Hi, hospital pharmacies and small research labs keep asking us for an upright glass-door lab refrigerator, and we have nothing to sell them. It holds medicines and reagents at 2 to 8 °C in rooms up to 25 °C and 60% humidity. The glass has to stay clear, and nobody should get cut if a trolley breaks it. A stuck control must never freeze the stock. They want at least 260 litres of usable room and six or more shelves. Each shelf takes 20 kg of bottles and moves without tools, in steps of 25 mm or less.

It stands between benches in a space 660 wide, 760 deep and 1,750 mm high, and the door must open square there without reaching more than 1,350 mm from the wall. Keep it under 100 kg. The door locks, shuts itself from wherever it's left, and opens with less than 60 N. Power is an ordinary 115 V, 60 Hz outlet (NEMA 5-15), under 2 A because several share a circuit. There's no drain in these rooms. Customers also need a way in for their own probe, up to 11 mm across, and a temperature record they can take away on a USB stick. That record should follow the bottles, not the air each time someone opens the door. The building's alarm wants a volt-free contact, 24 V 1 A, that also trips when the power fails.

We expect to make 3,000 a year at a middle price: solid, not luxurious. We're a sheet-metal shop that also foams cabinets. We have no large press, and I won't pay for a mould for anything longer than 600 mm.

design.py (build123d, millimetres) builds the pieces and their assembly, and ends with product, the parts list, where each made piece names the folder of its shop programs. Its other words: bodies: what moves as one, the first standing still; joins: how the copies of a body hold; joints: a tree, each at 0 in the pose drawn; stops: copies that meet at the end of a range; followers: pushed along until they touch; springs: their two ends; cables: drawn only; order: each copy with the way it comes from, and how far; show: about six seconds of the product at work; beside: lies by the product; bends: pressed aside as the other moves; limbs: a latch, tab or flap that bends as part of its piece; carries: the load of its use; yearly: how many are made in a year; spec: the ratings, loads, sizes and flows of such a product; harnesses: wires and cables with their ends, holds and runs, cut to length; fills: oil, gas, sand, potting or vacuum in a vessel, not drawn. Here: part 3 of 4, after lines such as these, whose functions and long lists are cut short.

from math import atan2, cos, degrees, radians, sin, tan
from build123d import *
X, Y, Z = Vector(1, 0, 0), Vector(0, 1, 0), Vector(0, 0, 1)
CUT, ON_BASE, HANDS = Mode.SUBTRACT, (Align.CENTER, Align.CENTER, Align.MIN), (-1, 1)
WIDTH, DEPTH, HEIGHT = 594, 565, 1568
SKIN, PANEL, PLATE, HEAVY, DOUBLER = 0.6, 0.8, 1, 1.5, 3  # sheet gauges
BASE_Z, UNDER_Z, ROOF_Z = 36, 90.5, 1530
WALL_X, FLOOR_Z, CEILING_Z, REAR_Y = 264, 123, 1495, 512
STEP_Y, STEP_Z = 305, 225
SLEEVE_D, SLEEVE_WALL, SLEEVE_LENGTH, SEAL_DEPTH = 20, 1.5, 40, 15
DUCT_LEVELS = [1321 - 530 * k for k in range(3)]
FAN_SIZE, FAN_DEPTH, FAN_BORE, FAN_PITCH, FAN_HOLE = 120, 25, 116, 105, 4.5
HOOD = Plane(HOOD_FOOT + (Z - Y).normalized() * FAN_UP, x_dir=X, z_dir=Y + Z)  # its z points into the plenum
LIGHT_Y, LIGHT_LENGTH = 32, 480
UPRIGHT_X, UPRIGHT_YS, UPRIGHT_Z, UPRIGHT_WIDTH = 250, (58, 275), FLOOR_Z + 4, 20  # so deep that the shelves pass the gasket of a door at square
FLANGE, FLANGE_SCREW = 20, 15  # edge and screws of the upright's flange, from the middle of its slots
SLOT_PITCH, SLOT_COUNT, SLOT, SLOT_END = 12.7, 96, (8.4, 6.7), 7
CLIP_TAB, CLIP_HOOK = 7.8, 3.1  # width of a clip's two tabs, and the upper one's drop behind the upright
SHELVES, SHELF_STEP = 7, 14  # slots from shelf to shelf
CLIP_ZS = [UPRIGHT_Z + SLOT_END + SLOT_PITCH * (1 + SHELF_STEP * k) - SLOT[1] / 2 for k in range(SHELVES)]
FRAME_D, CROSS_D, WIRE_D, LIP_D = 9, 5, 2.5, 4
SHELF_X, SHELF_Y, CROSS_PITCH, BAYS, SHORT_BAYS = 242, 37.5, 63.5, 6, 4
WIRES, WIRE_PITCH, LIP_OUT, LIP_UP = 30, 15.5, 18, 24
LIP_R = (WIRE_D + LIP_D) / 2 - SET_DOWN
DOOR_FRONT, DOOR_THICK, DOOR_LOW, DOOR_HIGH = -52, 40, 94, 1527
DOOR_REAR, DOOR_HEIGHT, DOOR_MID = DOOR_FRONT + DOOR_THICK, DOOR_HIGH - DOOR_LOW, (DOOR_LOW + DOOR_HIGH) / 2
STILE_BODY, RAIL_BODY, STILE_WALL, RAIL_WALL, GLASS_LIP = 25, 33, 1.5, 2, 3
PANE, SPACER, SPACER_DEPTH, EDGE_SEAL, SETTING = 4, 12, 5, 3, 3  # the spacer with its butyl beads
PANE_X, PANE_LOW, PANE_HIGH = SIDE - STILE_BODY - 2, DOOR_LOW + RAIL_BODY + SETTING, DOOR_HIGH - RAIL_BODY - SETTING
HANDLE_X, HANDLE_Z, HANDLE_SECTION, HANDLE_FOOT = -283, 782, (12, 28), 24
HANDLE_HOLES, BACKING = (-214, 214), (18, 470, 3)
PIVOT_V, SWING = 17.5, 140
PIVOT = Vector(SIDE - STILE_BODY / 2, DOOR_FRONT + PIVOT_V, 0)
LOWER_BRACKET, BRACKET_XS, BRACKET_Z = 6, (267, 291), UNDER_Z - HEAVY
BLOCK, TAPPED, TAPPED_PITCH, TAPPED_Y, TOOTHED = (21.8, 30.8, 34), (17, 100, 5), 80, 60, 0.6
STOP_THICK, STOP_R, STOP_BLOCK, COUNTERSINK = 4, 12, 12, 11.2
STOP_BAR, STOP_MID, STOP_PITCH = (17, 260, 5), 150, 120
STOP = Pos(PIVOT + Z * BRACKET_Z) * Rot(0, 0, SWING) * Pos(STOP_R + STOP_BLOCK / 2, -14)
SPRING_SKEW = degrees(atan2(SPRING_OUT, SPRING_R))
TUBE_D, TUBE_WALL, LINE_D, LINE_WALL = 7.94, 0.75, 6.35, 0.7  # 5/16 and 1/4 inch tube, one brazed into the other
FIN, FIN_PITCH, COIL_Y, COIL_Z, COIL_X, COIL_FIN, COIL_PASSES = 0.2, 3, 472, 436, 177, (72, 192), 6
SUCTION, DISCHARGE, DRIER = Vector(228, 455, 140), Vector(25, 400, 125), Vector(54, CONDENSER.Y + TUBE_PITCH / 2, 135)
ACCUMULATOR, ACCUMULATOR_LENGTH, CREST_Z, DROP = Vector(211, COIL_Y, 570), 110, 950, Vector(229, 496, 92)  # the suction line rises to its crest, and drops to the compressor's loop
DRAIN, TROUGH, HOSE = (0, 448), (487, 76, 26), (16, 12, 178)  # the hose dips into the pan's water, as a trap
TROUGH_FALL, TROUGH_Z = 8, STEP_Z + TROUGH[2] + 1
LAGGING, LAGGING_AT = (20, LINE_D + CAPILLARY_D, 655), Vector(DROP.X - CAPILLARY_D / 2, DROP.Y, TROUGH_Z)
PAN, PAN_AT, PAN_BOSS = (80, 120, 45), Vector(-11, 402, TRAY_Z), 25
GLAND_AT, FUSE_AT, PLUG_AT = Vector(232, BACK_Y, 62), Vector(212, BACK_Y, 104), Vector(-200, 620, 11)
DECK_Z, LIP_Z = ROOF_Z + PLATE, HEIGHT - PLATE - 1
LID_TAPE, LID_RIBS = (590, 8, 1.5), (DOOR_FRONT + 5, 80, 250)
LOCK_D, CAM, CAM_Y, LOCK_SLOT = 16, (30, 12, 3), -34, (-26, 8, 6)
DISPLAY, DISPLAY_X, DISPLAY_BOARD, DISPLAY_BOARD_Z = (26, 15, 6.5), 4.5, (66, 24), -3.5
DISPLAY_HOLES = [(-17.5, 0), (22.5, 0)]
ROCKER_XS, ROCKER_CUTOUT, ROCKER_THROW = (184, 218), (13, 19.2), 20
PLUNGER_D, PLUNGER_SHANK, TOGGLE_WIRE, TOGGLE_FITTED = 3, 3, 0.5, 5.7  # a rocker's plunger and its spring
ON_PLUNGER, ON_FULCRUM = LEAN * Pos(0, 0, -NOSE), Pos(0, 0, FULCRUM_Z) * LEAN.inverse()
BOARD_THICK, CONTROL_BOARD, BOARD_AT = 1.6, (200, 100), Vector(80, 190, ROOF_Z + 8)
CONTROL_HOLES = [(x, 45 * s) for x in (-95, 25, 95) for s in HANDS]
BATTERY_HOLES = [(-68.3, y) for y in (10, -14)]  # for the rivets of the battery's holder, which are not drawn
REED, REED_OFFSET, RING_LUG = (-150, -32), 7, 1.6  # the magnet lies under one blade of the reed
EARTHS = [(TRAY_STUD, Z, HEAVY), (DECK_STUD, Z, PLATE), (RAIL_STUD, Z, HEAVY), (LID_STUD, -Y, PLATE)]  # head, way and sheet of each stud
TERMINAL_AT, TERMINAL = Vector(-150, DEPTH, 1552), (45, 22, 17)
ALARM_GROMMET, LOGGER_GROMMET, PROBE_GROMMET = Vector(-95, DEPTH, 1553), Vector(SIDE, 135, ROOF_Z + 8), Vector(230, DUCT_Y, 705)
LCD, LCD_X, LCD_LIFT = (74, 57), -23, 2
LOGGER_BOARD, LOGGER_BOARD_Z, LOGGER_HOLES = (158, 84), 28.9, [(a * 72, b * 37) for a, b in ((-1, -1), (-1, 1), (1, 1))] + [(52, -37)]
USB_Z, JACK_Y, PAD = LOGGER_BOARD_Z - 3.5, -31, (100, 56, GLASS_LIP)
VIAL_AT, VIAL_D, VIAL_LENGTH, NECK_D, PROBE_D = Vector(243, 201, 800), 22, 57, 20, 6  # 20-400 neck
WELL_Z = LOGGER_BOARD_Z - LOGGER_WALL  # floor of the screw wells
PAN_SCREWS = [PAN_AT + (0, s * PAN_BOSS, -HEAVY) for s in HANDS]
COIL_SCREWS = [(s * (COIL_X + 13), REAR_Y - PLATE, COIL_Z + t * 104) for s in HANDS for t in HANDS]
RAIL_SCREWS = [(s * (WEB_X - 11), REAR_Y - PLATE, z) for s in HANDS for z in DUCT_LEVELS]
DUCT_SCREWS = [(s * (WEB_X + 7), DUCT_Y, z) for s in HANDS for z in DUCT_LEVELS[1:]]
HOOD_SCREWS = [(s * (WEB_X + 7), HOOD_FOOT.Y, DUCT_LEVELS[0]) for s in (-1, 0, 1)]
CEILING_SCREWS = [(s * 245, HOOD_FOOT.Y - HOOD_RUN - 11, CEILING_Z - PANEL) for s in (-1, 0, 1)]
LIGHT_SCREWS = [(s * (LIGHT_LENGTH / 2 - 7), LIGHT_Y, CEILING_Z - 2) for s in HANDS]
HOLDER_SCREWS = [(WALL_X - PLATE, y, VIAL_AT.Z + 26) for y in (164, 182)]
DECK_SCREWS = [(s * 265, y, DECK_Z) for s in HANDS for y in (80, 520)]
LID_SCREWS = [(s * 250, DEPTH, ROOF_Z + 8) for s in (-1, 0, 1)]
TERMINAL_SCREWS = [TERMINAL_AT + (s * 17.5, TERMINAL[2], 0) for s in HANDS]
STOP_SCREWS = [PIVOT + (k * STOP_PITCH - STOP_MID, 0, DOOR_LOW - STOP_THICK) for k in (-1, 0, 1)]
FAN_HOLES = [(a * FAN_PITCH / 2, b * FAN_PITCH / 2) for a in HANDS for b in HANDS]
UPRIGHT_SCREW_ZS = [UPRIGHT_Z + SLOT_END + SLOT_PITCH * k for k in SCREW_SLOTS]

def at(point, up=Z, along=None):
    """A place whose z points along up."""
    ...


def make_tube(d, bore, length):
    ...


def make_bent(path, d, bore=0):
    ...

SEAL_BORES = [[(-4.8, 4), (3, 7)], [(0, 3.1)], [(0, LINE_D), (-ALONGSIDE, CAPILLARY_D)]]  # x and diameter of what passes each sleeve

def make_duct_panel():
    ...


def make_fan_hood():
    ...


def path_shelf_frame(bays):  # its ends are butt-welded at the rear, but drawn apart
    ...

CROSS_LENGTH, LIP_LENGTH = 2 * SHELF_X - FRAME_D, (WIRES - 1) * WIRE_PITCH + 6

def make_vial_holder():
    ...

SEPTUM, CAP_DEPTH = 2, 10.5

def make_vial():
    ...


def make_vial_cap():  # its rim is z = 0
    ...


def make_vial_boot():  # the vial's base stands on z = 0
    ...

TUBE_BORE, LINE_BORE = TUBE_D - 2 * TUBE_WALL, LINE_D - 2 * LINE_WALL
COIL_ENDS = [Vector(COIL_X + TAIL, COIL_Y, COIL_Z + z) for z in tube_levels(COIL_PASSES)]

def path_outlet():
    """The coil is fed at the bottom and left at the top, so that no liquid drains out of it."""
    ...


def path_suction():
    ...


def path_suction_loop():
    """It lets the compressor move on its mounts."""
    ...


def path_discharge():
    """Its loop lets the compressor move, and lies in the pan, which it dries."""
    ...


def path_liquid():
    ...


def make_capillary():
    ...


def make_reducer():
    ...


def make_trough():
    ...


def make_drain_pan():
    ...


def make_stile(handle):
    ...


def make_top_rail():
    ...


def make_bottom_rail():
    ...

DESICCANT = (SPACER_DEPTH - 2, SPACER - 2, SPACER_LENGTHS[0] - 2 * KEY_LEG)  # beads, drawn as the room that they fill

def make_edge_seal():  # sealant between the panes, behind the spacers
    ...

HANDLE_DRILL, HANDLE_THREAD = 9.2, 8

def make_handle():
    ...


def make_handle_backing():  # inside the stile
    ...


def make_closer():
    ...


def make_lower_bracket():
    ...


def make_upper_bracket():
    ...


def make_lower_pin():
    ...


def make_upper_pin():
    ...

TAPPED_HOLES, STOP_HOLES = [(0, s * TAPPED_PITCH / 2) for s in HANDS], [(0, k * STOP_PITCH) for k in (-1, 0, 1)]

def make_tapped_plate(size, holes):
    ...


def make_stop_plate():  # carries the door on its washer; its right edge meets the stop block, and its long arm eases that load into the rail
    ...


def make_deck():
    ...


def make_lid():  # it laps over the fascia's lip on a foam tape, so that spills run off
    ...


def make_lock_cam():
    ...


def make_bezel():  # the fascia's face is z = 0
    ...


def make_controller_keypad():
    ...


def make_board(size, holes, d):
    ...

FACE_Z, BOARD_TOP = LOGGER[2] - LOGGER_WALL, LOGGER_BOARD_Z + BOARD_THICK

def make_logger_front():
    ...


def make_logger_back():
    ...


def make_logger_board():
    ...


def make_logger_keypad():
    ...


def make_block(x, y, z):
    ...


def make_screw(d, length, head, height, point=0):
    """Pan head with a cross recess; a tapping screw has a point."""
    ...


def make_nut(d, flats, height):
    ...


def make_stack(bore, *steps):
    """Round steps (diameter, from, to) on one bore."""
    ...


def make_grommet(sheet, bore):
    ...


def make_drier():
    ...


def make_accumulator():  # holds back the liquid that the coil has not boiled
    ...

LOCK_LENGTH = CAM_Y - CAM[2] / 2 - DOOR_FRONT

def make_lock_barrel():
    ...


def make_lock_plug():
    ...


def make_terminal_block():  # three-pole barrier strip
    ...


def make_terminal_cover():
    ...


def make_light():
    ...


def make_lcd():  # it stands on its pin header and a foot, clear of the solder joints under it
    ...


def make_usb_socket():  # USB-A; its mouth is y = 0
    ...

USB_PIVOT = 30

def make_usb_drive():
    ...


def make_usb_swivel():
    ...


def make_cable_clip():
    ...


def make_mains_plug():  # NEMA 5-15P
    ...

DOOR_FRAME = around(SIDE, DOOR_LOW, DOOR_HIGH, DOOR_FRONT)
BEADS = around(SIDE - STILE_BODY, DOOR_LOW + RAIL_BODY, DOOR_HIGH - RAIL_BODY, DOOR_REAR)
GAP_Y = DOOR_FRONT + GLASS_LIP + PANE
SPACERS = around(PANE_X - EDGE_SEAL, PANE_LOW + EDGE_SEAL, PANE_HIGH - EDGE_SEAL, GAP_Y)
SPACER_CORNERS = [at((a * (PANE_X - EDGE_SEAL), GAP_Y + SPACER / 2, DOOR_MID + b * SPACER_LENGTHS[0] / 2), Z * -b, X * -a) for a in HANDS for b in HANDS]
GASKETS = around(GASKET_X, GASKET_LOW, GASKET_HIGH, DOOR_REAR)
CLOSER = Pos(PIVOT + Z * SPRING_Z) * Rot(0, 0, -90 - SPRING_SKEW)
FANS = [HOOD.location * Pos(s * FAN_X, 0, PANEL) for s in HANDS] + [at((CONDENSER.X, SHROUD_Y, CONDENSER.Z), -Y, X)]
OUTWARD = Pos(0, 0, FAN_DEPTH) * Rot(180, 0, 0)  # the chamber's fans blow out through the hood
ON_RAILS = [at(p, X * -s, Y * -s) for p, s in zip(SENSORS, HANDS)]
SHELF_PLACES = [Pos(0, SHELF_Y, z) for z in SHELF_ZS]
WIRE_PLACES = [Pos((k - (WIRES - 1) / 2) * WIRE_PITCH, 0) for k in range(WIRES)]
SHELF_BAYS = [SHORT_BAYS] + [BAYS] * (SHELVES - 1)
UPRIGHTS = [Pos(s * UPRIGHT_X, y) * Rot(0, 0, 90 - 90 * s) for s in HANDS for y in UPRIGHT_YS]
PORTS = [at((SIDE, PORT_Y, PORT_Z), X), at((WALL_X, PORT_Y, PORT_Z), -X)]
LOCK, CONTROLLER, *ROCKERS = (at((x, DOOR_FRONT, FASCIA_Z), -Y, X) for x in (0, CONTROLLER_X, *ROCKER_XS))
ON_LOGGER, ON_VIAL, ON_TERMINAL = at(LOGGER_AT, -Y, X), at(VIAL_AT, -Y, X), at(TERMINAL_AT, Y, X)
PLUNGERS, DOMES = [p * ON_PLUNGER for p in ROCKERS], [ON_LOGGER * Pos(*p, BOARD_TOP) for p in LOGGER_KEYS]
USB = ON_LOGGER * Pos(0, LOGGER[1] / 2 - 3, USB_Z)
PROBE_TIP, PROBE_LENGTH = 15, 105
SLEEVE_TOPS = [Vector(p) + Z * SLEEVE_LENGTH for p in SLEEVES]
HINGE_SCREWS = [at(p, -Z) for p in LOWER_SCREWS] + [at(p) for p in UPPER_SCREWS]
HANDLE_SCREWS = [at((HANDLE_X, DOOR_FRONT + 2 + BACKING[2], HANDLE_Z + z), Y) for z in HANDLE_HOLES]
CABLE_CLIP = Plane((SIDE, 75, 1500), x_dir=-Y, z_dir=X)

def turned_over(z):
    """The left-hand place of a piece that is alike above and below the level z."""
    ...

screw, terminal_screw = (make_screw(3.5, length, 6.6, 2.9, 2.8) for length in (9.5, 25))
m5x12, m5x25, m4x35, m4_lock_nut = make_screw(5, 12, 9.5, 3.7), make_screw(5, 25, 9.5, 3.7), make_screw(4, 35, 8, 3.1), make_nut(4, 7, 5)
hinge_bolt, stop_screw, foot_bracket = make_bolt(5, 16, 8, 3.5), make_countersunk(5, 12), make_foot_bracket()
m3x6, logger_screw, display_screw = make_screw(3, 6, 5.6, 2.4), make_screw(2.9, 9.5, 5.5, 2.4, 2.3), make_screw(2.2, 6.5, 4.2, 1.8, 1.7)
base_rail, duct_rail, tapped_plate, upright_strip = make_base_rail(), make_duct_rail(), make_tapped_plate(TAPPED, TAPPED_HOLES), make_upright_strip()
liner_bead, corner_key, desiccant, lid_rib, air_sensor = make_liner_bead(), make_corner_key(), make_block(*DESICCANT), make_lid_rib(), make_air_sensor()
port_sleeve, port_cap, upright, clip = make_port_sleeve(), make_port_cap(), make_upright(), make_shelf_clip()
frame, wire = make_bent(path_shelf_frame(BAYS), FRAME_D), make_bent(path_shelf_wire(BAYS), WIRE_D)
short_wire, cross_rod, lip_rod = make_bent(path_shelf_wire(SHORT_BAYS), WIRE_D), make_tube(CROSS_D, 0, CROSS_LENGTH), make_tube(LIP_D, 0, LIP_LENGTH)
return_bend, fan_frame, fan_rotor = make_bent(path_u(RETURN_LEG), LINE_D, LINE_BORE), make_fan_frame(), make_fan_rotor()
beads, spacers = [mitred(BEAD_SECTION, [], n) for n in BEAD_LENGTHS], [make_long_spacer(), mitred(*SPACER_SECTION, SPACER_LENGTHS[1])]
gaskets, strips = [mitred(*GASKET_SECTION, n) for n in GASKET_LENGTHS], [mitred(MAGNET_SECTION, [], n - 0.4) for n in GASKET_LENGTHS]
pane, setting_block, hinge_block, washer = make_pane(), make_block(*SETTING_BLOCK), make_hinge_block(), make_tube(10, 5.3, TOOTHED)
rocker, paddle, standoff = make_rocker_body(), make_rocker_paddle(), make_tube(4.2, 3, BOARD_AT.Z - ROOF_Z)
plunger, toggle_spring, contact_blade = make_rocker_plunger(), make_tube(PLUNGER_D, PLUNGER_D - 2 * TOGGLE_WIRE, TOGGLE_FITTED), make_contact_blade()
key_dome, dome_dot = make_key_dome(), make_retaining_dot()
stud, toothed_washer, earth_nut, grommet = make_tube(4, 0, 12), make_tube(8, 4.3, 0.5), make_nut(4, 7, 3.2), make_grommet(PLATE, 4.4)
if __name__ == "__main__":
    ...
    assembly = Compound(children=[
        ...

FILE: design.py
        *[at(p, -Y) * screw for p in COIL_SCREWS],  # Coil screw
        Pos() * make_bent(path_discharge(), LINE_D, LINE_BORE),  # Discharge line-1
        Pos() * make_bent(path_liquid(), LINE_D, LINE_BORE),  # Liquid line-1
        at(DRIER, -Z) * make_drier(),  # Drier-1
        Pos() * make_capillary(),  # Capillary-1
        at(COIL_ENDS[0], X) * make_reducer(),  # Reducer-1
        Pos() * make_bent(path_outlet(), LINE_D, LINE_BORE),  # Coil outlet-1
        Pos(ACCUMULATOR) * make_accumulator(),  # Accumulator-1
        Pos() * make_bent(path_suction(), LINE_D, LINE_BORE),  # Suction line-1
        Pos(LAGGING_AT) * make_tube(*LAGGING),  # Lagging-1
        Pos() * make_bent(path_suction_loop(), TUBE_D, TUBE_BORE),  # Suction loop-1
        FANS[2] * fan_frame,  # Condenser fan-1
        FANS[2] * fan_rotor,  # Condenser rotor-1
        Pos(0, COIL_Y, TROUGH_Z) * make_trough(),  # Trough-1
        at((*DRAIN, STEP_Z - 2), -Z) * make_tube(*HOSE),  # Drain hose-1
        Pos(PAN_AT + Z * PAN[2]) * make_drain_pan(),  # Drain pan-1
        *[at(p, -Z) * screw for p in PAN_SCREWS],  # Pan screw

        *[p * duct_rail for p in (turned_over(DUCT_LEVELS[1]), Pos())],  # Duct rail
        *[at(p, -Y) * screw for p in RAIL_SCREWS],  # Rail screw
        Pos() * make_duct_panel(),  # Duct panel-1
        *[at(p, -Y) * screw for p in DUCT_SCREWS + HOOD_SCREWS],  # Duct screw
        Pos() * make_fan_hood(),  # Fan hood-1
        *[p * OUTWARD * fan_frame for p in FANS[:2]],  # Chamber fan
        *[p * OUTWARD * fan_rotor for p in FANS[:2]],  # Chamber rotor

        *[p * at((*h, -t), -Z) * m4x35 for p, t in zip(FANS, (PANEL, PANEL, PLATE)) for h in FAN_HOLES],  # Fan screw
        *[p * Pos(*h, FAN_DEPTH) * m4_lock_nut for p in FANS for h in FAN_HOLES],  # Fan nut
        Pos(0, LIGHT_Y, CEILING_Z) * make_light(),  # LED light-1
        *[at(p, -Z) * screw for p in CEILING_SCREWS + LIGHT_SCREWS],  # Ceiling screw
        *[p * air_sensor for p in ON_RAILS],  # Air sensor
        *[p * Pos(0, 0, 1) * screw for p in ON_RAILS],  # Sensor screw
        *[p * Pos(0, 0, UPRIGHT_Z + SLOT_END) * upright for p in UPRIGHTS],  # Upright
        *[p * at((WALL_X - UPRIGHT_X - PLATE, FLANGE_SCREW, z), -X) * screw for p in UPRIGHTS for z in UPRIGHT_SCREW_ZS],  # Upright screw
        *[p * Pos(0, 0, z) * clip for p in UPRIGHTS for z in CLIP_ZS],  # Shelf clip
        SHELF_PLACES[0] * make_bent(path_shelf_frame(SHORT_BAYS), FRAME_D),  # Short frame-1
        *[p * frame for p in SHELF_PLACES[1:]],  # Shelf frame
        *[SHELF_PLACES[0] * w * short_wire for w in WIRE_PLACES],  # Short wire
        *[p * w * wire for p in SHELF_PLACES[1:] for w in WIRE_PLACES],  # Shelf wire
        *[p * at((-CROSS_LENGTH / 2, CROSS_PITCH * k, (FRAME_D - CROSS_D) / 2), X) * cross_rod for p, n in zip(SHELF_PLACES, SHELF_BAYS) for k in range(1, n)],  # Cross rod
        *[p * at((-LIP_LENGTH / 2, -LIP_OUT - LIP_R, LIP_UP), X) * lip_rod for p in SHELF_PLACES],  # Lip rod
        Pos() * make_vial_holder(),  # Vial holder-1
        *[at(p, -X) * screw for p in HOLDER_SCREWS],  # Holder screw
        ON_VIAL * make_vial(),  # Vial-1
        ON_VIAL * make_vial_boot(),  # Vial boot-1
        ON_VIAL * Pos(0, 0, VIAL_LENGTH) * make_tube(NECK_D - 0.5, PROBE_D - 0.4, SEPTUM),  # Septum-1
        ON_VIAL * Pos(0, 0, VIAL_LENGTH + 0.8 * SEPTUM - CAP_DEPTH) * make_vial_cap(),  # Vial cap-1
        ON_VIAL * Pos(0, 0, PROBE_TIP) * make_tube(PROBE_D, 0, PROBE_LENGTH),  # Glycol probe-1
        at(PROBE_GROMMET, -Y) * make_grommet(PANEL, 4),  # Duct grommet-1

        DOOR_FRAME[0] * make_stile(True),  # Handle stile-1
        DOOR_FRAME[1] * make_stile(False),  # Hinge stile-1
        DOOR_FRAME[2] * make_top_rail(),  # Top rail-1
        DOOR_FRAME[3] * make_bottom_rail(),  # Bottom rail-1
        *[at(PIVOT + Z * z, up, X) * hinge_block for z, up in ((DOOR_LOW, Z), (DOOR_HIGH, -Z))],  # Hinge block
        CLOSER * make_closer(),  # Closer spring-1
        *[Pos(s * 190, DOOR_FRONT + GLASS_LIP + 10, PANE_LOW - SETTING) * setting_block for s in HANDS],  # Setting block
        *[at((0, DOOR_FRONT + GLASS_LIP + y, DOOR_MID), Y, X) * pane for y in (0, PANE + SPACER)],  # Pane
        *[p * spacers[0] for p in SPACERS[:2]],  # Long spacer
        *[p * spacers[1] for p in SPACERS[2:]],  # Short spacer
        *[p * corner_key for p in SPACER_CORNERS],  # Corner key
        *[p * Pos(SPACER_DEPTH / 2, SPACER / 2, -DESICCANT[2] / 2) * desiccant for p in SPACERS[:2]],  # Desiccant
        at((0, GAP_Y, DOOR_MID), Y, X) * make_edge_seal(),  # Edge seal-1
        *[p * beads[0] for p in BEADS[:2]],  # Long bead
        *[p * beads[1] for p in BEADS[2:]],  # Short bead
        *[p * gaskets[0] for p in GASKETS[:2]],  # Long gasket
        *[p * gaskets[1] for p in GASKETS[2:]],  # Short gasket
        *[p * strips[0] for p in GASKETS[:2]],  # Long magnet
        *[p * strips[1] for p in GASKETS[2:]],  # Short magnet
        Pos(HANDLE_X, DOOR_FRONT, HANDLE_Z) * make_handle(),  # Handle-1
        at((HANDLE_X, DOOR_FRONT + 2, HANDLE_Z), Y, X) * make_handle_backing(),  # Handle backing-1
        *[p * washer for p in HANDLE_SCREWS],  # Handle washer
        *[p * Pos(0, 0, TOOTHED) * m5x12 for p in HANDLE_SCREWS],  # Handle screw
        Pos(*REED, DOOR_HIGH - 3) * make_tube(8, 0, 3),  # Switch magnet-1
        Pos(PIVOT + Z * (DOOR_LOW - STOP_THICK)) * make_stop_plate(),  # Stop plate-1
        at(PIVOT + (-STOP_MID, 0, DOOR_LOW + RAIL_WALL), Z, Y) * make_tapped_plate(STOP_BAR, STOP_HOLES),  # Stop bar-1
        *[at(p, -Z) * stop_screw for p in STOP_SCREWS],  # Stop screw
        Pos() * make_lower_bracket(),  # Lower bracket-1
        Pos(PIVOT + Z * (BRACKET_Z - LOWER_BRACKET)) * Rot(0, 0, -90 - 2 * SPRING_SKEW) * make_lower_pin(),  # Lower pin-1
        STOP * make_block(STOP_BLOCK, STOP_BLOCK, STOP_THICK),  # Stop block-1
        Pos(PIVOT + Z * BRACKET_Z) * make_tube(20, 10.5, 1),  # Thrust washer-1
        Pos() * make_upper_bracket(),  # Upper bracket-1
        Pos(PIVOT + Z * DECK_Z) * make_upper_pin(),  # Upper pin-1
        *[p * washer for p in HINGE_SCREWS],  # Hinge washer
        *[p * Pos(0, 0, TOOTHED) * hinge_bolt for p in HINGE_SCREWS[:2]],  # Hinge bolt
        *[p * Pos(0, 0, TOOTHED) * m5x12 for p in HINGE_SCREWS[2:]],  # Hinge screw

        Pos() * make_deck(),  # Deck-1
        *[at(p) * screw for p in DECK_SCREWS],  # Deck screw
        Pos() * make_lid(),  # Lid-1
        *[Pos(0, y, HEIGHT - PLATE) * lid_rib for y in LID_RIBS],  # Lid rib
        Pos(0, DOOR_FRONT + 7, LIP_Z) * make_block(*LID_TAPE),  # Lid tape-1
        *[at(p, Y) * screw for p in LID_SCREWS],  # Lid screw
        LOCK * make_lock_barrel(),  # Lock barrel-1
        LOCK * make_lock_plug(),  # Lock plug-1
        LOCK * Pos(0, 0, -PLATE - 3) * make_nut(LOCK_D, 20, 3),  # Lock nut-1
        LOCK * Pos(0, 0, -LOCK_LENGTH - CAM[2]) * make_lock_cam(),  # Lock cam-1
        LOCK * at((0, 0, -LOCK_LENGTH - CAM[2]), -Z) * toothed_washer,  # Cam washer-1
        LOCK * at((0, 0, -LOCK_LENGTH - CAM[2] - 0.5), -Z) * make_screw(4, 6, 8, 3.1),  # Cam screw-1
        CONTROLLER * make_bezel(),  # Bezel-1
        CONTROLLER * make_controller_keypad(),  # Controller keypad-1
        CONTROLLER * Pos(0, 0, DISPLAY_BOARD_Z - BOARD_THICK) * make_board(DISPLAY_BOARD, DISPLAY_HOLES, 2.4),  # Display board-1
        CONTROLLER * Pos(DISPLAY_X, 0, DISPLAY_BOARD_Z) * make_block(*DISPLAY),  # LED display-1
        *[CONTROLLER * at((*p, DISPLAY_BOARD_Z - BOARD_THICK), -Z) * display_screw for p in DISPLAY_HOLES],  # Display screw
        *[p * rocker for p in ROCKERS],  # Rocker switch
        *[p * paddle for p in ROCKERS],  # Rocker paddle
        *[p * plunger for p in PLUNGERS],  # Rocker plunger
        *[p * Pos(0, 0, PLUNGER_SHANK) * toggle_spring for p in PLUNGERS],  # Rocker spring
        *[p * ON_FULCRUM * contact_blade for p in ROCKERS],  # Contact blade
        Pos(BOARD_AT) * make_board(CONTROL_BOARD, CONTROL_HOLES + BATTERY_HOLES, 3.2),  # Control board-1
        *[Pos(BOARD_AT.X + x, BOARD_AT.Y + y, ROOF_Z) * standoff for x, y in CONTROL_HOLES],  # Standoff
        *[Pos(BOARD_AT + (*p, BOARD_THICK)) * m3x6 for p in CONTROL_HOLES],  # Board screw
        Pos(REED[0] + REED_OFFSET, REED[1], DECK_Z) * make_block(28, 14, 6),  # Door switch-1
        *[at(p, way) * stud for p, way, _ in EARTHS],  # Earth stud
        *[at(p + way * (t + RING_LUG), way) * toothed_washer for p, way, t in EARTHS],  # Earth washer
        *[at(p + way * (t + RING_LUG + 0.5), way) * earth_nut for p, way, t in EARTHS],  # Earth nut
        ON_TERMINAL * make_terminal_block(),  # Alarm terminal-1
        ON_TERMINAL * Pos(0, 0, TERMINAL[2] - 2) * make_terminal_cover(),  # Terminal cover-1
        *[at(p, Y) * terminal_screw for p in TERMINAL_SCREWS],  # Terminal screw
        *[p * grommet for p in (at(ALARM_GROMMET, Y), at(LOGGER_GROMMET, X))],  # Lid grommet
        at(GLAND_AT, Y) * make_stack(7.4, (16, -8, 0), (21, 0, 25)),  # Cord gland-1
        at(GLAND_AT - Y * HEAVY, -Y) * make_nut(16, 20, 4),  # Gland nut-1
        at(FUSE_AT, Y) * make_stack(0, (15, 0, 8), (12, -22, 0)),  # Fuse holder-1
        at(FUSE_AT - Y * HEAVY, -Y) * make_nut(12, 14, 3),  # Fuse nut-1
        Pos(PLUG_AT) * make_mains_plug(),  # Mains plug-1

        ON_LOGGER * make_logger_front(),  # Logger front-1
        ON_LOGGER * make_logger_back(),  # Logger back-1
        ON_LOGGER * make_logger_keypad(),  # Logger keypad-1
        ON_LOGGER * Pos(0, 0, LOGGER_BOARD_Z) * make_logger_board(),  # Logger board-1
        *[p * key_dome for p in DOMES],  # Key dome
        *[p * dome_dot for p in DOMES],  # Retaining dot
        ON_LOGGER * Pos(LCD_X, 0, BOARD_TOP) * make_lcd(),  # Logger LCD-1
        *[ON_LOGGER * at((*p, WELL_Z), -Z) * logger_screw for p in LOGGER_HOLES],  # Logger screw
        ON_LOGGER * Pos(0, 0, -PAD[2]) * make_block(*PAD),  # Logger pad-1
        CABLE_CLIP.location * make_cable_clip(),  # Cable clip-1
        USB * make_usb_socket(),  # USB socket-1
        USB * make_usb_drive(),  # USB drive-1
        USB * Pos(0, USB_PIVOT) * Rot(0, 0, 24) * make_usb_swivel(),  # USB swivel-1
    ])


# ---- Product
def each(name, first, last=None):
    """Copies 1 to first of a piece, or first to last."""
    return [f"{name}-{k}" for k in (range(first, last + 1) if last else range(1, first + 1))]


def one(*names):
    return [f"{name}-1" for name in names]


def put(copies, way, travel=30):
    return {"put": [copies] if isinstance(copies, str) else copies, "from": list(way), "travel": travel}


def led(copies, *path):
    return {"put": [copies] if isinstance(copies, str) else copies, "path": [list(move) for move in path]}


def group(name, first, *steps):
    return {"group": name, "steps": [{"put": [first]}, *steps]}


def joined(how, copy, *others):
    return [[copy, other, how] for other in others]


def shelf(k):
    """Frame, cross rods, wires and lip rod of the shelf k, counted from the short one at the bottom."""
    rods = sum(n - 1 for n in SHELF_BAYS[:k])
    wires = each("Shelf wire", WIRES * (k - 1) + 1, WIRES * k) if k else each("Short wire", WIRES)
    return f"Shelf frame-{k}" if k else "Short frame-1", each("Cross rod", rods + 1, rods + SHELF_BAYS[k] - 1), wires, f"Lip rod-{k + 1}"


def clips(k):
    return [f"Shelf clip-{SHELVES * n + k + 1}" for n in range(len(UPRIGHTS))]


WHITE, BLUE = "#f1f2f7 paint", "#4c9fd8 paint"
MADE = [
    ("steel DC01", WHITE, "Left side, Right side, Roof, Bottom, Back, Base rail, Liner, Left liner, Right liner, Kick grille, Duct panel, Fan hood, Upright, Vial holder"),
    ("steel DC01", BLUE, "Deck, Lid, Lid rib"),
    ("galvanised steel DX51D", "zinc steel", "Machine tray, Shroud, Rear guard, Duct rail, Handle backing, Upright strip"),
    ("mild steel S235", "zinc steel", "Tapped plate, Stop bar, Upper bracket, Upper pin"),
    ("structural steel S355", "zinc steel", "Lower bracket, Lower pin, Stop block, Stop plate, Lock cam"),
    ("mild steel S235", WHITE, "Foot bracket, Shelf wire, Short wire, Lip rod"),
    ("structural steel S355", WHITE, "Shelf frame, Short frame, Cross rod"),
    ("stainless steel 304", "stainless steel", "Shelf clip"),
    ("spring steel", "blackened steel", "Closer spring"),
    ("stainless spring steel 301", "nickel", "Key dome"),
    ("aluminium 3003-H14", "aluminium", "Evaporator fins, Condenser fins, Coil bracket, Left coil bracket"),
    ("PVC", "grey plastic", "Long spacer, Short spacer"),  # with a metallised film on their backs
    ("aluminium 6063-T6", BLUE, "Handle"),
    ("copper", "copper", "Evaporator hairpin, Condenser hairpin, Return bend, Discharge line, Liquid line, Coil outlet, Suction line, Suction loop, Capillary, Reducer"),
    ("foam", "#e8dfb0 plastic", "Insulation"),
    ("foam", "black rubber", "Lagging"),
    ("PVC", "#f1f2f7 plastic", "Handle stile, Hinge stile, Top rail, Bottom rail, Long bead, Short bead, Long breaker, Short breaker, Wall sleeve, Conduit"),
    ("TPE", "#e4e6ec plastic", "Long gasket, Short gasket, Port cap"),
    ("silicone", "white plastic", "Drain hose, Septum, Controller keypad, Lamp seal"),
    ("cast polyurethane", "grey plastic", "Cable seal, Suction seal, Edge seal"),
    ("cast polyurethane", "white plastic", "Liner bead"),
    ("silicone", "#55565e plastic", "Logger keypad"),
    ("rubber EPDM", "black rubber", "Setting block, Vial boot"),
    ("PP", "white plastic", "Trough, Drain pan"),
    ("PP", "black plastic", "Vial cap"),
    ("PA6", "white plastic", "Hinge block"),
    ("ABS", "white plastic", "Port sleeve"),
    ("ABS V0", "black plastic", "Bezel"),
    ("ABS", "#6aa5d8 plastic", "Logger front, Logger back"),
    ("soda-lime glass", "clear", "Pane"),
    ("borosilicate glass 3.3", "clear", "Vial"),
    ("FR4", "green plastic", "Control board, Display board, Logger board"),
]
STANDARD = {
    "TAPPING 3.5x9.5": "Grille screw, Guard screw, Tray screw, Shroud screw, Coil screw, Pan screw, Rail screw, Duct screw, Ceiling screw, Sensor screw, Holder screw, Deck screw, Lid screw, Upright screw",
    "TAPPING 3.5x25": "Terminal screw", "TAPPING 2.9x9.5": "Logger screw", "TAPPING 2.2x6.5": "Display screw",
    "ISO7045 M5x12": "Handle screw, Hinge screw", "ISO7045 M5x25": "Mount screw", "ISO7045 M4x35": "Fan screw", "ISO7045 M4x6": "Cam screw", "ISO7045 M3x6": "Board screw",
    "ISO10642 M5x12": "Stop screw", "ISO4017 M5x16": "Hinge bolt", "ISO10511 M4": "Fan nut", "ISO4032 M4": "Earth nut", "ISO4035 M10": "Foot nut",
    "CLINCH M5": "Clinch nut", "STANDOFF M3x8": "Standoff", "STUD M4x12": "Earth stud", "MAGNET 8x3": "Switch magnet",
}


def unit(name, material, finish, grams, **more):
    return {"bought": name, "material": material, "finish": finish, "grams": grams, **more}


def thread(male, d, pitch, start, end):
    return [{"male": male, "d": d, "pitch": pitch, "from": [0, 0, start], "to": [0, 0, end]}]


CHAMBER_FAN, CONDENSER_FAN = "fan 120 x 25, 12 V 2 W", "fan 120 x 25, 115 V 14 W"
CAM_LOCK, ROCKER, DRIVE, STRIP = "cam lock 16 mm, quarter turn, with two keys", "rocker switch 21 x 15, 250 V 6 A, operating force 5 N", "swivel USB flash drive 4 GB", "barrier terminal strip, 3 poles, with cover"
pieces = {name: {"folder": name.lower().replace(" ", "_"), "material": material, "finish": finish} for material, finish, names in MADE for name in names.split(", ")}
pieces |= {name: {"bought": part} for part, names in STANDARD.items() for name in names.split(", ")}
pieces |= {
    "Compressor": unit("hermetic compressor R600a 115 V 110 W with starter and overload protector", "steel", "black paint", 5800),
    "Compressor mount": unit("compressor grommet with sleeve", "rubber", "black rubber", 8),
    "Mount washer": unit("large washer 5.3 x 15", "steel", "zinc steel", 1.5),
    **{f"{name} washer": unit(f"toothed lock washer DIN 6797 M{d}", "spring steel", "zinc steel", 0.2) for name, d in (("Earth", 4), ("Cam", 4), ("Handle", 5), ("Hinge", 5), ("Mount lock", 5))},
    "Logger pad": unit("self-adhesive hook-and-loop pad, both halves", "PA6", "white plastic", 6),
    "Drier": unit("filter drier 19 mm", "copper", "copper", 30),
    "Accumulator": unit("spun copper suction accumulator 25 x 110", "copper", "copper", 60),
    "Fill plug": unit("blanking plug for a 30 mm hole", "LDPE", "white plastic", 2),
    "Corner key": unit("corner key for a 12 mm glazing spacer", "PA6", "grey plastic", 1),
    "Desiccant": unit("molecular sieve 3A for insulating glass, 1 mm beads", "zeolite", "#d8cdb4 plastic", 28),
    "Lid tape": unit("self-adhesive closed-cell foam tape 8 x 1.5", "foam", "black rubber", 1),
    "Fuse holder": unit("panel fuse holder 5 x 20 with fuse T5A 250 V", "PBT-GF30 V0", "black plastic", 7, threads=thread(True, 12, 1, 0, -10)),
    "Fuse nut": unit("panel nut M12x1", "PA6", "black plastic", 0.5, threads=thread(False, 12, 1, 0, 3)),
    "Chamber fan": unit(CHAMBER_FAN, "PBT-GF30", "#70727a plastic", 110), "Chamber rotor": unit(CHAMBER_FAN, "PBT-GF30", "#9a9ca4 plastic", 50),
    "Condenser fan": unit(CONDENSER_FAN, "PBT-GF30", "black plastic", 270), "Condenser rotor": unit(CONDENSER_FAN, "PBT-GF30", "black plastic", 60),
    "Foot": unit("levelling foot M10", "steel", "zinc steel", 60, threads=thread(True, 10, 1.5, 16, 56)),
    "Weld nut": unit("weld nut M10 DIN 929", "mild steel S235", "steel", 10, threads=thread(False, 10, 1.5, 0, 8)),
    "Thrust washer": unit("self-lubricating thrust washer 10.5 x 20 x 1, acetal with PTFE", "acetal (POM)", "white plastic", 0.3),
    "Long magnet": unit("flexible magnet strip 9 x 3 x 1400", "ferrite magnet", "black plastic", 135),
    "Short magnet": unit("flexible magnet strip 9 x 3 x 569", "ferrite magnet", "black plastic", 54),
    "Lock barrel": unit(CAM_LOCK, "zinc", "#30343c paint", 22, threads=thread(True, LOCK_D, 1, 0, -16)),
    "Lock plug": unit(CAM_LOCK, "zinc", "chrome", 12, threads=thread(False, 4, 0.7, -LOCK_LENGTH - CAM[2], 7 - LOCK_LENGTH)),
    "Lock nut": unit("panel nut M16x1", "steel", "zinc steel", 4, threads=thread(False, LOCK_D, 1, 0, 3)),
    "Rocker switch": unit(ROCKER, "PA6", "black plastic", 3), "Rocker paddle": unit(ROCKER, "PA6", "black plastic", 1),
    "Rocker plunger": unit(ROCKER, "acetal (POM)", "white plastic", 0.04), "Contact blade": unit(ROCKER, "brass C260", "silver", 0.2),
    "Rocker spring": unit("compression spring 0.5 x 3 x 7, 6 active coils, preload 8.8 N", "spring steel", "steel", 0.1),  # it comes inside the switch
    "Retaining dot": unit("self-adhesive polyester dot 13 x 0.05", "PET", "clear", 0.01, flexible=True),
    "LED display": unit("three-digit blue LED display module, I2C, 5 V 0.2 W", "PC", "#1d3fa8 plastic", 4),
    "LED light": unit("LED light bar 12 V 4 W", "PC", "white plastic", 70),
    "Air sensor": unit("NTC sensor 10k with screw lug", "stainless steel 304", "stainless steel", 5),
    "Glycol probe": unit("twin NTC probe 10k, 6 x 105", "stainless steel 316", "stainless steel", 14),
    "Door switch": unit("reed switch, self-adhesive, 12 V 0.1 A", "ABS", "white plastic", 4),
    "Alarm terminal": unit(STRIP, "PC", "black plastic", 25), "Terminal cover": unit(STRIP, "PC", "clear", 2),
    "Lid grommet": unit("grommet for an 8 mm hole", "rubber", "white plastic", 0.4),
    "Duct grommet": unit("grommet for an 8 mm hole in thin sheet", "rubber", "white plastic", 0.4),
    "Cable clip": unit("self-adhesive cable clip for 3 mm", "PA6", "white plastic", 0.5),
    "Cord gland": unit("cable gland M16 for cord of 5 to 8", "PA6", "black plastic", 8, threads=thread(True, 16, 1.5, 0, -8)),
    "Gland nut": unit("gland lock nut M16x1.5", "PA6", "black plastic", 1, threads=thread(False, 16, 1.5, 0, 4)),
    "Mains plug": unit("hospital-grade mains plug NEMA 5-15P, moulded on its cord", "PVC", "grey plastic", 45),
    "Logger LCD": unit("LCD module 3.5 inch, SPI, 3.3 V 0.2 W", "glass", "#c9d3fa plastic", 40),
    "USB socket": unit("USB-A socket", "steel", "nickel", 2),
    "USB drive": unit(DRIVE, "ABS", "#77767c plastic", 6), "USB swivel": unit(DRIVE, "stainless steel 304", "stainless steel", 4),
}
for name in ("Coil", "Rail", "Duct", "Ceiling", "Sensor", "Holder", "Upright", "Fan", "Pan"):  # in the wet
    pieces[f"{name} screw"] |= {"material": "stainless steel 304", "finish": "stainless steel"}
pieces["Fan nut"] |= {"material": "stainless steel 304", "finish": "stainless steel"}
pieces["Drain hose"]["tube"] = HOSE[0]
pieces["Capillary"]["flexible"] = True  # its tail goes through the wall straight, and is bent to the drier by hand
pieces["Key dome"]["flexible"] = True
pieces["Vial"]["threads"], pieces["Vial cap"]["threads"] = thread(True, NECK_D, 3.18, 47, VIAL_LENGTH), thread(False, NECK_D, 3.18, 0, CAP_DEPTH)
pieces["Handle"]["threads"] = [{"male": False, "d": 5, "pitch": 0.8, "from": [0, 0, z], "to": [0, -HANDLE_THREAD, z]} for z in HANDLE_HOLES]

DOOR_BARS, PANES = one("Handle stile", "Hinge stile", "Top rail", "Bottom rail"), each("Pane", 2)
BEAD_BARS, SPACER_BARS, GASKET_BARS, MAGNETS, BREAKER_BARS = (each(f"Long {name}", 2) + each(f"Short {name}", 2) for name in ("bead", "spacer", "gasket", "magnet", "breaker"))
SEALS = one("Cable seal", "Lamp seal", "Suction seal")
CORNERS = [(a, b) for a in (0, 1) for b in (2, 3)]
RETURNS = [("Evaporator", 1, 2), ("Evaporator", 2, 3), ("Condenser", 1, 2), ("Condenser", 3, 4), ("Condenser", 1, 3)]  # the hairpins that each bend links
LOOSE_SHELF = 5
frame, rods, wires, lip = shelf(LOOSE_SHELF)

bodies = {
    "cabinet": one("Bottom"),
    "door": [*DOOR_BARS, *PANES, *BEAD_BARS, *SPACER_BARS, *GASKET_BARS, *MAGNETS, *each("Hinge block", 2), *each("Setting block", 2), *each("Handle washer", 2),
             *each("Handle screw", 2), *each("Stop screw", 3), *each("Logger screw", 4), *each("Corner key", 4), *each("Desiccant", 2), "Edge seal-1", "Stop bar-1",
             *each("Key dome", 6), *each("Retaining dot", 6),
             *one("Handle", "Handle backing", "Switch magnet", "Stop plate", "Logger front", "Logger back", "Logger keypad", "Logger board", "Logger LCD", "Logger pad", "USB socket")],
    "lock": one("Lock plug", "Lock cam", "Cam washer", "Cam screw"),
    "shelf": [frame, *rods, *wires, lip],
    "left rotor": ["Chamber rotor-1"], "right rotor": ["Chamber rotor-2"], "condenser rotor": one("Condenser rotor"),
    "usb drive": one("USB drive", "USB swivel"), "port cap": one("Port cap"),
}

joins = [
    # spot welds; the nuts are projection-welded
    *joined("weld", "Base rail-1", "Left side-1", "Bottom-1", *each("Foot bracket", 2)), *joined("weld", "Base rail-2", "Right side-1", "Bottom-1", *each("Foot bracket", 3, 4)),
    *[[nut, bracket, "weld"] for nut, bracket in zip(each("Weld nut", 4), each("Foot bracket", 4))],
    *joined("weld", "Roof-1", *one("Left side", "Right side")), *joined("weld", "Back-1", *one("Left side", "Right side", "Roof", "Bottom")),
    *joined("weld", "Liner-1", *one("Left liner", "Right liner")), *joined("weld", "Lid-1", *each("Lid rib", 3)),
    *joined("glue", "Liner bead-1", *one("Liner", "Left liner")), *joined("glue", "Liner bead-2", *one("Liner", "Right liner")),
    # what is foamed in is first bonded in its place
    ["Tapped plate-1", "Bottom-1", "glue"], *joined("glue", "Roof-1", "Tapped plate-2", "Conduit-1"), *joined("glue", "Liner-1", *each("Wall sleeve", 4)),
    *joined("glue", "Left liner-1", *each("Upright strip", 2)), *joined("glue", "Right liner-1", *each("Upright strip", 3, 4)),
    # the foam bonds to all that it meets
    *joined("glue", "Insulation-1", *one("Left side", "Right side", "Roof", "Bottom", "Liner", "Left liner", "Right liner", "Conduit"), *BREAKER_BARS, *each("Wall sleeve", 4), *each("Port sleeve", 2), *each("Tapped plate", 2),
            *each("Upright strip", 4)),
    ["Cable seal-1", "Wall sleeve-1", "glue"], ["Lamp seal-1", "Wall sleeve-2", "press"], ["Suction seal-1", "Wall sleeve-3", "glue"], ["Fill plug-1", "Back-1", "snap"],
    *joined("press", "Machine tray-1", *each("Clinch nut", 4), "Earth stud-1"), *joined("press", "Deck-1", *each("Standoff", 6), "Earth stud-2"),
    ["Earth stud-3", "Base rail-2", "press"], ["Earth stud-4", "Lid-1", "press"],
    *joined("snap", "Compressor-1", *each("Compressor mount", 4)),
    *joined("press", "Condenser fins-1", *each("Condenser hairpin", 4)), *joined("press", "Evaporator fins-1", *each("Evaporator hairpin", 3)),
    *[[f"Return bend-{k}", f"{coil} hairpin-{n}", "solder"] for k, (coil, *pair) in enumerate(RETURNS, 1) for n in pair],
    *joined("solder", "Discharge line-1", "Compressor-1", "Condenser hairpin-2"), *joined("solder", "Liquid line-1", "Condenser hairpin-4", "Drier-1"),
    *joined("solder", "Capillary-1", *one("Drier", "Reducer", "Suction line")), ["Reducer-1", "Evaporator hairpin-1", "solder"], *joined("solder", "Coil outlet-1", "Evaporator hairpin-3", "Accumulator-1"),
    *joined("solder", "Suction line-1", *one("Accumulator", "Suction loop")), ["Suction loop-1", "Compressor-1", "solder"], ["Lagging-1", "Suction line-1", "glue"],
    ["Drain hose-1", "Trough-1", "press"], ["Trough-1", "Liner-1", "rests"], ["Port cap-2", "Port sleeve-2", "press"],
    ["Vial boot-1", "Vial-1", "press"], ["Glycol probe-1", "Septum-1", "press"], ["Vial-1", "Vial holder-1", "rests"],
    ["Duct grommet-1", "Duct panel-1", "snap"], *joined("snap", "Lid-1", *each("Lid grommet", 2)),
    # the door's and the gasket's mitres are hot-plate welded; glass is bedded in sealant
    *[[bars[a], bars[b], "weld"] for bars in (DOOR_BARS, GASKET_BARS) for a, b in CORNERS],
    ["Hinge block-2", "Top rail-1", "glue"], *joined("glue", "Bottom rail-1", *each("Setting block", 2), "Stop bar-1"), ["Switch magnet-1", "Top rail-1", "glue"],
    *joined("glue", "Pane-1", *DOOR_BARS, *SPACER_BARS, "Logger pad-1"), *joined("glue", "Pane-2", *SPACER_BARS), ["Logger pad-1", "Logger back-1", "glue"],
    *[[bar, rail, "snap"] for bars in (BEAD_BARS, GASKET_BARS) for bar, rail in zip(bars, DOOR_BARS)],
    *joined("glue", "Edge seal-1", *PANES, *SPACER_BARS), *[[key, SPACER_BARS[n], "press"] for key, pair in zip(each("Corner key", 4), ((0, 3), (0, 2), (1, 3), (1, 2))) for n in pair],
    ["Lower pin-1", "Lower bracket-1", "weld"], ["Upper pin-1", "Upper bracket-1", "weld"], ["Stop block-1", "Lower bracket-1", "weld"],  # plug welds and a fillet
    *joined("snap", "Deck-1", "Bezel-1", *each("Rocker switch", 2)), *joined("glue", "Deck-1", *one("Door switch", "Lid tape")), ["Cable clip-1", "Right side-1", "glue"],
    ["LED display-1", "Display board-1", "solder"], *joined("solder", "Logger board-1", *one("Logger LCD", "USB socket")),

    *[join for dot, dome in zip(each("Retaining dot", 6), each("Key dome", 6)) for join in joined("glue", dot, dome, "Logger board-1")],  # by the dots' acrylic adhesive
]
shelf_steps = []
for k in range(SHELVES):
    frame, rods, wires, lip = shelf(k)
    joins += joined("weld", frame, *rods, *wires) + joined("weld", lip, *wires)  # resistance welds
    joins += [] if k == LOOSE_SHELF else joined("rests", frame, *clips(k))
    joins += [[clip, f"Upright-{n + 1}", "rests"] for n, clip in enumerate(clips(k))]  # hooked into a slot
    shelf_steps += [group(f"shelf {k + 1}", frame, put(rods, Z), put(wires, Z), put(lip, -Y)), put(f"@shelf {k + 1}", -Y, 520)]

joints = [
    {"name": "door", "type": "hinge", "on": "cabinet", "moves": "door", "at": PIVOT + Z * DOOR_MID, "axis": Z, "range": [0, SWING]},
    {"name": "lock", "type": "hinge", "on": "cabinet", "moves": "lock", "at": LOCK.position, "axis": -Y, "range": [0, 90], "holds_by": one("Lock plug", "Lock barrel")},
    {"name": "shelf", "type": "slide", "on": "cabinet", "moves": "shelf", "at": SHELF_PLACES[LOOSE_SHELF].position, "axis": -Y, "range": [0, 430], "after": {"door": 90}, "comes_out": True},  # past the rear clips, the hands carry it
    *[{"name": name, "type": "hinge", "on": "cabinet", "moves": name, "at": (p * Pos(0, 0, 12)).position, "axis": p.z_axis.direction} for name, p in zip(("left rotor", "right rotor", "condenser rotor"), FANS)],
    {"name": "usb drive", "type": "slide", "on": "door", "moves": "usb drive", "at": USB.position, "axis": Z, "range": [0, 18], "loose": True},
    {"name": "port cap", "type": "slide", "on": "cabinet", "moves": "port cap", "at": PORTS[0].position, "axis": X, "range": [0, 10], "loose": True, "holds_by": one("Port cap", "Port sleeve")},
]
followers, rocker_stops, rocker_springs, rocker_steps = [], [], [], []
for k, use, p, nose in zip((1, 2), ("light", "power"), ROCKERS, PLUNGERS):
    case, paddle, plunger, spring, blade = (f"{name}-{k}" for name in ("Rocker switch", "Rocker paddle", "Rocker plunger", "Rocker spring", "Contact blade"))
    rocks, slides, tips, inward = f"{use} rocker", f"{use} plunger", f"{use} contact", nose.z_axis.direction
    bodies |= {rocks: [paddle, spring], slides: [plunger], tips: [blade]}
    joints += [{"name": rocks, "type": "hinge", "on": "cabinet", "moves": rocks, "at": p.position, "axis": -X, "range": [0, ROCKER_THROW], "holds_by": [plunger, blade]},
               {"name": slides, "type": "slide", "on": rocks, "moves": slides, "at": nose.position, "axis": inward, "range": [0, 0.5]},
               {"name": tips, "type": "hinge", "on": "cabinet", "moves": tips, "at": (p * ON_FULCRUM).position, "axis": X, "range": [0, ROCKER_THROW]}]
    followers += [{"joint": tips, "between": [blade, paddle], "pushed": True},
                  {"joint": slides, "between": [plunger, blade], "toward": -1}]
    rocker_stops += [{"joint": rocks, "at": end, "between": [paddle, case]} for end in (0, ROCKER_THROW)]
    rocker_springs += [{"copy": spring, "from": [slides, nose.position + inward * PLUNGER_SHANK], "to": [rocks, nose.position + inward * (PLUNGER_SHANK + TOGGLE_FITTED)]}]
    rocker_steps += [group(paddle, paddle, put(spring, -inward, 15), put(plunger, -inward, 15)), group(case, case, put(blade, -Y, 15), put(f"@{paddle}", -Y, 15))]  # done by the switch's maker

UNHOOKED = Z * (CLIP_HOOK + 0.2)
order = [
    *[group(bracket, bracket, put(nut, Z, 10)) for bracket, nut in zip(each("Foot bracket", 4), each("Weld nut", 4))],
    group("left rail", "Base rail-1", put(each("@Foot bracket", 2), X, 50)), group("right rail", "Base rail-2", put(each("@Foot bracket", 3, 4), -X, 50), put("Earth stud-3", -Z)),
    {"put": one("Bottom")}, put("@left rail", -Z), put("@right rail", -Z), put("Left side-1", -X), put("Right side-1", X), put("Roof-1", Z), put("Back-1", Y),
    led("Tapped plate-1", Z * 40, X * -60, Y * -130), led("Tapped plate-2", Z * -40, X * -60, Y * -130),
    group("liner", "Liner-1", put("Left liner-1", -X), put("Right liner-1", X), put(each("Upright strip", 2), -X), put(each("Upright strip", 3, 4), X), {"put": each("Liner bead", 2), "in_place": "poured"}),
    put("@liner", -Y, 540), put(each("Wall sleeve", 2), Z, 50), put(each("Wall sleeve", 3, 4), -Z, 50), put("Conduit-1", Z, 1360), put("Port sleeve-1", X), put("Port sleeve-2", -X),
    put(BREAKER_BARS[:2], -Y), put(BREAKER_BARS[2:], -Y), {"put": one("Insulation"), "in_place": "poured"}, put("Fill plug-1", Y),
    *[step for foot, nut in zip(each("Foot", 4), each("Foot nut", 4)) for step in (group(foot, foot, put(nut, Z)), put(f"@{foot}", -Z))],

    group("condenser", "Shroud-1", put(one("Condenser fan", "Condenser rotor"), -Y), put(each("Fan screw", 9, 12), Y, 130), put(each("Fan nut", 9, 12), -Y), put("Condenser fins-1", Y, 90),
          put(each("Condenser hairpin", 4), -X, 280), put(each("Return bend", 3, 5), X), put("Discharge line-1", X), put("Liquid line-1", X), put("Drier-1", -Z)),
    group("compressor", "Compressor-1", led("Suction loop-1", Z * 12, X * 60), put(each("Compressor mount", 4), -Z)),
    group("condensing unit", "Machine tray-1", put(each("Clinch nut", 4), -Z), put("Earth stud-1", -Z), put("Drain pan-1", Z, 60), put(each("Pan screw", 2), -Z),
          put("@compressor", Z, 140), put(each("Mount washer", 4), Z, 8), put(each("Mount lock washer", 4), Z, 8), put(each("Mount screw", 4), Z),
          put("@condenser", Z, 160), put(each("Shroud screw", 2), -Z), put("Cord gland-1", Y), put("Gland nut-1", -Y, 10), put("Fuse holder-1", Y), put("Fuse nut-1", -Y, 25)),
    put("@condensing unit", Y, 240), put(each("Tray screw", 4), -Z),
    group("evaporator", "Evaporator fins-1", put("Left coil bracket-1", -X), put("Coil bracket-1", X), put(each("Evaporator hairpin", 3), -X, 400), put(each("Return bend", 2), X),
          put("Coil outlet-1", X, 40), put("Accumulator-1", Z), put("Reducer-1", X), put("Capillary-1", X, 40), led("Suction line-1", Z * 12, X * 60), put("Lagging-1", -Z, 860)),
    group("drain", "Trough-1", put("Drain hose-1", -Z)), led("@drain", Z * 200, Y * -520),
    put(each("Duct rail", 2), -Y, 520), put(each("Rail screw", 6), -Y),
    led("@evaporator", Z * 205, Y * -570), put(each("Coil screw", 4), -Y),  # its lines are brazed, and the circuit is evacuated and charged with 60 g of R600a
    {"put": SEALS[2:], "in_place": "poured"},

    put("Air sensor-1", X), put("Sensor screw-1", X), put("Air sensor-2", -X), put("Sensor screw-2", -X),
    put("Duct panel-1", -Y, 460), put(each("Duct screw", 4), -Y), put("Duct grommet-1", -Y),
    group("hood", "Fan hood-1", put(["Chamber fan-1", "Chamber rotor-1"], HOOD.z_dir), put(["Chamber fan-2", "Chamber rotor-2"], HOOD.z_dir),
          put(each("Fan screw", 8), -HOOD.z_dir, 40), put(each("Fan nut", 8), HOOD.z_dir)),
    led("@hood", (0, -10, -10), Y * -450), put(each("Duct screw", 5, 7), -Y), put("LED light-1", -Z), put(each("Ceiling screw", 5), -Z),
    led(each("Upright", 2), (30, 0, 5), Y * -300), put(each("Upright screw", 14), X),
    led(each("Upright", 3, 4), (-30, 0, 5), Y * -300), put(each("Upright screw", 15, 28), -X),
    put("Vial holder-1", -X, 60), put(each("Holder screw", 2), -X), put("Port cap-2", -X),
    group("vial", "Vial-1", put("Vial boot-1", Y), put("Septum-1", -Y), put("Vial cap-1", -Y), put("Glycol probe-1", -Y, 70)), led("@vial", Z * 25, X * -80),

    group("lower hinge", "Lower bracket-1", put("Lower pin-1", Z), put("Stop block-1", Z), put("Thrust washer-1", Z, 180)),
    *[group(SPACER_BARS[k], SPACER_BARS[k], put(f"Corner key-{2 * k + 1}", -Z), put(f"Desiccant-{k + 1}", Z, 1360), put(f"Corner key-{2 * k + 2}", Z)) for k in (0, 1)],
    group("spacer", "@Long spacer-1", put(SPACER_BARS[2:], X), put("@Long spacer-2", X)),
    group("glass", "Pane-1", put("@spacer", Y), put("Pane-2", Y), {"put": one("Edge seal"), "in_place": "poured"}),
    *[group(bar, bar, put(magnet, way, length)) for bar, magnet, way, length in zip(GASKET_BARS, MAGNETS, (Z, Z, X, X), (1420, 1420, 590, 590))],
    group("gasket", "@Long gasket-1", put("@Short gasket-1", Z), put("@Short gasket-2", -Z), put("@Long gasket-2", X)),
    group("bottom rail", "Bottom rail-1", put("Stop bar-1", X, 310)),
    group("handle stile", "Handle stile-1", put("Handle backing-1", -Z, 950), put("Handle-1", -Y), put(each("Handle washer", 2), Y, 45), put(each("Handle screw", 2), Y, 55)),
    group("door", "Hinge stile-1", put("Top rail-1", Z, 60), put("@bottom rail", -Z, 60), put("@handle stile", -X, 60),
          put("Closer spring-1", -Z, 185), put("Hinge block-1", -Z, 40), put("Hinge block-2", Z, 40), put("Stop plate-1", -Z), put(each("Stop screw", 3), -Z),  # with thread-locker
          put("Switch magnet-1", Z), put(each("Setting block", 2), Y, 45), put("@glass", Y, 45), put(BEAD_BARS[:2], Y), put(BEAD_BARS[2:], Y), put("@gasket", Y),
          put("@lower hinge", -Z, 185)),  # just before it goes home, the hinge is turned to wind the closer

    led(each("Shelf clip", 14), UNHOOKED, X * 30), led(each("Shelf clip", 15, 28), UNHOOKED, X * -30), *shelf_steps,
    group("display", "Display board-1", put("LED display-1", -Y)),
    group("controller", "Bezel-1", put("Controller keypad-1", Y), put("@display", Y), put(each("Display screw", 2), Y)),
    *rocker_steps,
    group("deck", "Deck-1", put(each("Standoff", 6), -Z), put("Earth stud-2", -Z), put("Control board-1", Z), put(each("Board screw", 6), Z), put("Door switch-1", Z, 15), put("Lid tape-1", Z),
          put(one("Lock barrel", "Lock plug"), -Y), put("Lock nut-1", Y), put("Lock cam-1", Y), put("Cam washer-1", Y), put("Cam screw-1", Y), put("@controller", -Y),
          put(each("@Rocker switch", 2), -Y)),
    put("@deck", Z), put(each("Deck screw", 4), Z), {"put": SEALS[:1], "in_place": "poured"}, put(SEALS[1], Z),
    put("@door", -Y, 130),  # with the cabinet on its back, the door lies on its gasket until both hinges are screwed on
    group("upper hinge", "Upper bracket-1", put("Upper pin-1", -Z)), led("@upper hinge", Z * 26, Y * 20, Z * 40), put(each("Hinge washer", 3, 4), Z), put(each("Hinge screw", 2), Z),
    put(each("Hinge washer", 2), -Z, 50), put(each("Hinge bolt", 2), -Z, 65), put(each("Earth washer", 3), Z, 12), put(each("Earth nut", 3), Z, 12),
    group("lid", "Lid-1", put(each("Lid rib", 3), -Z, 40), put("Earth stud-4", Y), put("Earth washer-4", -Y), put("Earth nut-4", -Y),  # these two go on over the earth lug, with the lid held open
          put("Lid grommet-1", Y), put("Lid grommet-2", X), put(one("Alarm terminal", "Terminal cover"), Y), put(each("Terminal screw", 2), Y)),
    led("@lid", Y * 12, Z * 45), put(each("Lid screw", 3), Y),
    put("Rear guard-1", Y), put(each("Guard screw", 4), Y), put("Kick grille-1", -Y, 90), put(each("Grille screw", 2), -Z), put("Port cap-1", X),
    group("logger board", "Logger board-1", put("USB socket-1", Y), put("Logger LCD-1", -Y), put(each("Key dome", 6), -Y), put(each("Retaining dot", 6), -Y)),
    group("logger", "Logger front-1", put("Logger keypad-1", Y), put("@logger board", Y), put("Logger back-1", Y), put(each("Logger screw", 4), Y, 45), put("Logger pad-1", Y)),
    put("Cable clip-1", X), put("@logger", -Y), put(one("USB drive", "USB swivel"), Z), put("Mains plug-1", Z),
]


def socket(reference, board="Control board-1", **more):
    return {"board": board, "ref": reference, **more}


def ending(copy, by, point, out, **more):
    return {"on": copy, "by": by, "at": point, "out": out, **more}


def taped(copy, point, along):
    return {"by": "tape", "on": copy, "at": point, "along": along}


def on_deck(x, y, along=Y, bundle=4):
    return taped("Deck-1", (x, y, DECK_Z + bundle / 2 + 0.2), along)


def breakout(point, along):
    return {"at": point, "along": along}


def cores(nets, first=1):
    return [[net, str(k + 1), str(k + first), colour, 0.05] for k, (net, colour) in enumerate(zip(nets.split(), ("red", "black", "yellow", "white", "blue")))]


def earth(k, out, **more):
    head, way, sheet = EARTHS[k - 1]
    return ending(f"Earth stud-{k}", "ring M4", head + way * sheet, out, row=way, **more)


def sealed(k, bore=0):
    return {"by": SEALS[k], "at": SLEEVE_TOPS[k] + (SEAL_BORES[k][bore][0], 0, -SEAL_DEPTH / 2), "along": Z, "after": SEALS[k]}
